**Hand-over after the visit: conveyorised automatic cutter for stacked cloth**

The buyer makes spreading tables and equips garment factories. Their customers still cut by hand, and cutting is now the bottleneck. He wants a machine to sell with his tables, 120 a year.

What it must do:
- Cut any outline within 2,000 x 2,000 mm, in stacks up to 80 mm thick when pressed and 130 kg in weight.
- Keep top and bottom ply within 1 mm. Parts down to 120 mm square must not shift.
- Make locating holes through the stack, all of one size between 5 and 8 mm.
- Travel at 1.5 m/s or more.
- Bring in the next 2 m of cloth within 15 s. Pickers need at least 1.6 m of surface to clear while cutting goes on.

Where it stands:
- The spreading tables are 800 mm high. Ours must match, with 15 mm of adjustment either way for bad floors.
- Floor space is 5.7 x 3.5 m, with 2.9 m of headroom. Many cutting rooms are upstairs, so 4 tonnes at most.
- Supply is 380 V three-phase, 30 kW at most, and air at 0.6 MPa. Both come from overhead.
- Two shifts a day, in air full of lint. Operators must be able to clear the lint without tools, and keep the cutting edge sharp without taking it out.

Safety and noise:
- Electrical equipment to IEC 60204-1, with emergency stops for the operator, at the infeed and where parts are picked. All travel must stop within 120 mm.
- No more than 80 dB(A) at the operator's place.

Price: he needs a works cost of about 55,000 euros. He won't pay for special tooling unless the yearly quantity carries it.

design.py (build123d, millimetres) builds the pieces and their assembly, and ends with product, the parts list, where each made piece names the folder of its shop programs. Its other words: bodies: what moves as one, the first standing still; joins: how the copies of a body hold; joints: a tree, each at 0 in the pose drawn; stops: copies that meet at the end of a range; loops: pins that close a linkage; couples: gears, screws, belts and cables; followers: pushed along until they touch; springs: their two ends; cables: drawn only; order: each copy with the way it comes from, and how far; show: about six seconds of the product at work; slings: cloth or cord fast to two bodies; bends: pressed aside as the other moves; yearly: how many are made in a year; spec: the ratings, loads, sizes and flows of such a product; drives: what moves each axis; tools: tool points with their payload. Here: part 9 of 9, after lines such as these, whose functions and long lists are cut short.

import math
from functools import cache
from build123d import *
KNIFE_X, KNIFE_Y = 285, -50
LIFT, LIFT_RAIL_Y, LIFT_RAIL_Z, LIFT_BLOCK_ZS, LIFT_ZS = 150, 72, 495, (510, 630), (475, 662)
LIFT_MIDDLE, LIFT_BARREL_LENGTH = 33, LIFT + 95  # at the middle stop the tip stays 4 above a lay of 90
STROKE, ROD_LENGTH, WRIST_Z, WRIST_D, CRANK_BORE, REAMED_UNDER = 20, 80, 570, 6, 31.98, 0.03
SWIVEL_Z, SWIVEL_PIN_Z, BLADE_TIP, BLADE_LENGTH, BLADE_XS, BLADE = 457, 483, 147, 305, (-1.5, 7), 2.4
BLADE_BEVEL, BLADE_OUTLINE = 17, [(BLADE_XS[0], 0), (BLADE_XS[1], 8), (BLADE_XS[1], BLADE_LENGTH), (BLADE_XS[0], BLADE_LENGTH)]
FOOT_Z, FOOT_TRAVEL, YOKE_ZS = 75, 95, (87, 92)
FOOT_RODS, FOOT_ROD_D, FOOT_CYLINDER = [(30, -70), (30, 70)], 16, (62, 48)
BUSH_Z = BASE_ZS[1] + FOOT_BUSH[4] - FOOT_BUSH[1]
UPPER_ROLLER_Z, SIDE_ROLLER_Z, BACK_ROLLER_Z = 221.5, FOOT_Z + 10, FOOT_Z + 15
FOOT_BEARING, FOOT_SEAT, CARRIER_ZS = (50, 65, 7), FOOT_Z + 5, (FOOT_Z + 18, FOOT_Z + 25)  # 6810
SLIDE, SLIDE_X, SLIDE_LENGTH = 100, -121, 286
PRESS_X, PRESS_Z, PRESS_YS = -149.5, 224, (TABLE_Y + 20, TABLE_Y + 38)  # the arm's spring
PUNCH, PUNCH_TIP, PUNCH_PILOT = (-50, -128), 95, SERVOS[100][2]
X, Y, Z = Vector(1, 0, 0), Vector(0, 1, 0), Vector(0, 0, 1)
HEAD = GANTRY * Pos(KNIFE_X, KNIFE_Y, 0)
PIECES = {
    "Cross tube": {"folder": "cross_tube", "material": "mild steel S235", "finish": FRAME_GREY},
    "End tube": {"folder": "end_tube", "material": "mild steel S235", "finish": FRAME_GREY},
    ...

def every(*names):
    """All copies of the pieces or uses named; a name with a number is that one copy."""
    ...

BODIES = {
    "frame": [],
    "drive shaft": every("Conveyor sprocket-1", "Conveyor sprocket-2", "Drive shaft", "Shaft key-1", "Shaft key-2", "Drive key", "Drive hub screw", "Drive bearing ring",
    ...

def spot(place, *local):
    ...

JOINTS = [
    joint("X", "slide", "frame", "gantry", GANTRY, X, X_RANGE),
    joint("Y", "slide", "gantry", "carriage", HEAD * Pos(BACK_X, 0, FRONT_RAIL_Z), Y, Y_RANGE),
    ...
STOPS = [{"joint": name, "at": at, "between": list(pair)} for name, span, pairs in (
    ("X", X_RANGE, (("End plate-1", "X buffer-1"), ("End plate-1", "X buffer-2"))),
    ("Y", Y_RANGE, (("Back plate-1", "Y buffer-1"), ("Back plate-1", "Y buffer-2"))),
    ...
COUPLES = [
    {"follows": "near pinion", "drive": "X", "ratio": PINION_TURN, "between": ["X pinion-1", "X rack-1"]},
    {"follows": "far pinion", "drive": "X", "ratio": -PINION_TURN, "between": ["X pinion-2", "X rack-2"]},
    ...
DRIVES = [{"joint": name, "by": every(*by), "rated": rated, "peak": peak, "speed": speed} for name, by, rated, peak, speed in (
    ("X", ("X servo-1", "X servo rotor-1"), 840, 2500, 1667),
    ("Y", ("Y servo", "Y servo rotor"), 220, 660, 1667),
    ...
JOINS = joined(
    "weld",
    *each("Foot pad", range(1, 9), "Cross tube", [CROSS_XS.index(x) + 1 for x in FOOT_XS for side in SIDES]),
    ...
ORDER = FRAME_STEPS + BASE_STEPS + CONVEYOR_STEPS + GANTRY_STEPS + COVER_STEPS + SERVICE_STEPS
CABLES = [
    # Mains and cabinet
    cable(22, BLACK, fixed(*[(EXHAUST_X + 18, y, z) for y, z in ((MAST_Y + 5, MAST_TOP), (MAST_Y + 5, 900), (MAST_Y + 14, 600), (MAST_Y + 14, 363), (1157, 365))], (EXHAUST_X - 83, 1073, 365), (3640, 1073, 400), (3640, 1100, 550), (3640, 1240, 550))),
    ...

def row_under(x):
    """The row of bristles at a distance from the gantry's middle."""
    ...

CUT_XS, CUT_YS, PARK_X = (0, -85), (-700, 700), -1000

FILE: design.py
product = {
    "name": "Conveyorised high-ply fabric cutter",
    "yearly": 120,
    "pieces": PIECES,
    "bodies": BODIES,
    "joins": JOINS,
    "joints": JOINTS,
    "stops": STOPS,
    "loops": [{"between": ["rod", "slider"], "at": spot(HEAD, 0, 0, WRIST_Z), "axis": list(X)},
              {"between": ["knife", "slider"], "at": spot(HEAD, 0, 0, SWIVEL_Z), "axis": list(Z)},
              {"between": ["lower guide", "foot"], "at": spot(HEAD, 0, 0, FOOT_SEAT), "axis": list(Z)}],
    "couples": COUPLES,
    "followers": [{"joint": "sharpener arm", "between": ["Abrasive belt-1", "Blade-1"], "toward": -1}],
    "drives": DRIVES,
    "tools": [{"on": "Blade-1", "at": spot(HEAD, 0, 0, BLADE_TIP), "payload_kg": 0}],  # a knife carries nothing: its load is the cutting force
    "springs": [{"copy": copy, "from": ["carriage", spot(HEAD, *at, BUSH_Z)], "to": ["foot", spot(HEAD, *at, YOKE_ZS[1])]} for copy, at in zip(every("Foot spring"), FOOT_RODS)]
    + [{"copy": "Sharpener spring-1", "from": ["sharpener", spot(HEAD, PRESS_X, PRESS_YS[0], PRESS_Z)], "to": ["sharpener arm", spot(HEAD, PRESS_X, PRESS_YS[1], PRESS_Z)]}],
    "slings": [[band, "frame", "gantry"] for band in every("Infeed band", "Discharge band")],
    "bends": [[row_under(KNIFE_X), "Blade-1"], [row_under(KNIFE_X + PUNCH[0]), "Punch-1"]],
    "cables": CABLES,
    "order": ORDER,
    "show": [{"move": {"X": CUT_XS[0], "Y": CUT_YS[0]}, "seconds": 0.5},
             {"move": {"foot": -45, "lift": -LIFT, "crank": 360}, "seconds": 0.4},
             {"move": {"X": CUT_XS[1], "crank": 720}, "seconds": 0.3},
             {"move": {"steering": -90, "crank": 1080}, "seconds": 0.2},
             {"move": {"Y": CUT_YS[1], "crank": 2160}, "seconds": 1},
             {"move": {"steering": -180, "crank": 2520}, "seconds": 0.2},
             {"move": {"X": CUT_XS[0], "crank": 2880}, "seconds": 0.3},
             {"move": {"foot": 0, "lift": 0, "crank": 3240}, "seconds": 0.4},
             {"move": {"X": 0, "Y": 0, "steering": -BLADE_BEVEL}, "seconds": 0.5},
             {"move": {"sharpener": -SLIDE, "grinder": 720, "punch feed": -SLIDE, "punch": 720}, "seconds": 0.4},
             {"move": {"lift": -LIFT_MIDDLE, "grinder": 1440, "crank": 3600}, "seconds": 0.2},
             {"move": {"lift": 0, "grinder": 2160, "crank": 3960}, "seconds": 0.2},
             {"move": {"sharpener": 0, "punch feed": 0}, "seconds": 0.3},
             {"move": {"X": PARK_X, "steering": 0, "belt": 360}, "seconds": 0.9},
             {"move": {"X": 0, "belt": 720}, "seconds": 0.9}],
    "spec": {"size": [5135, 3120, 2575], "grams": 3300000, "volts": 380, "watts": 30000,
             # 100 N of cutting force in a lay of 90 levers 160 N onto the back roller.
             "loads": [{"on": "Back roller-1", "newtons": 160, "way": list(X), "at": spot(HEAD, BLADE_XS[1], 0, BACK_ROLLER_Z)}]},
}
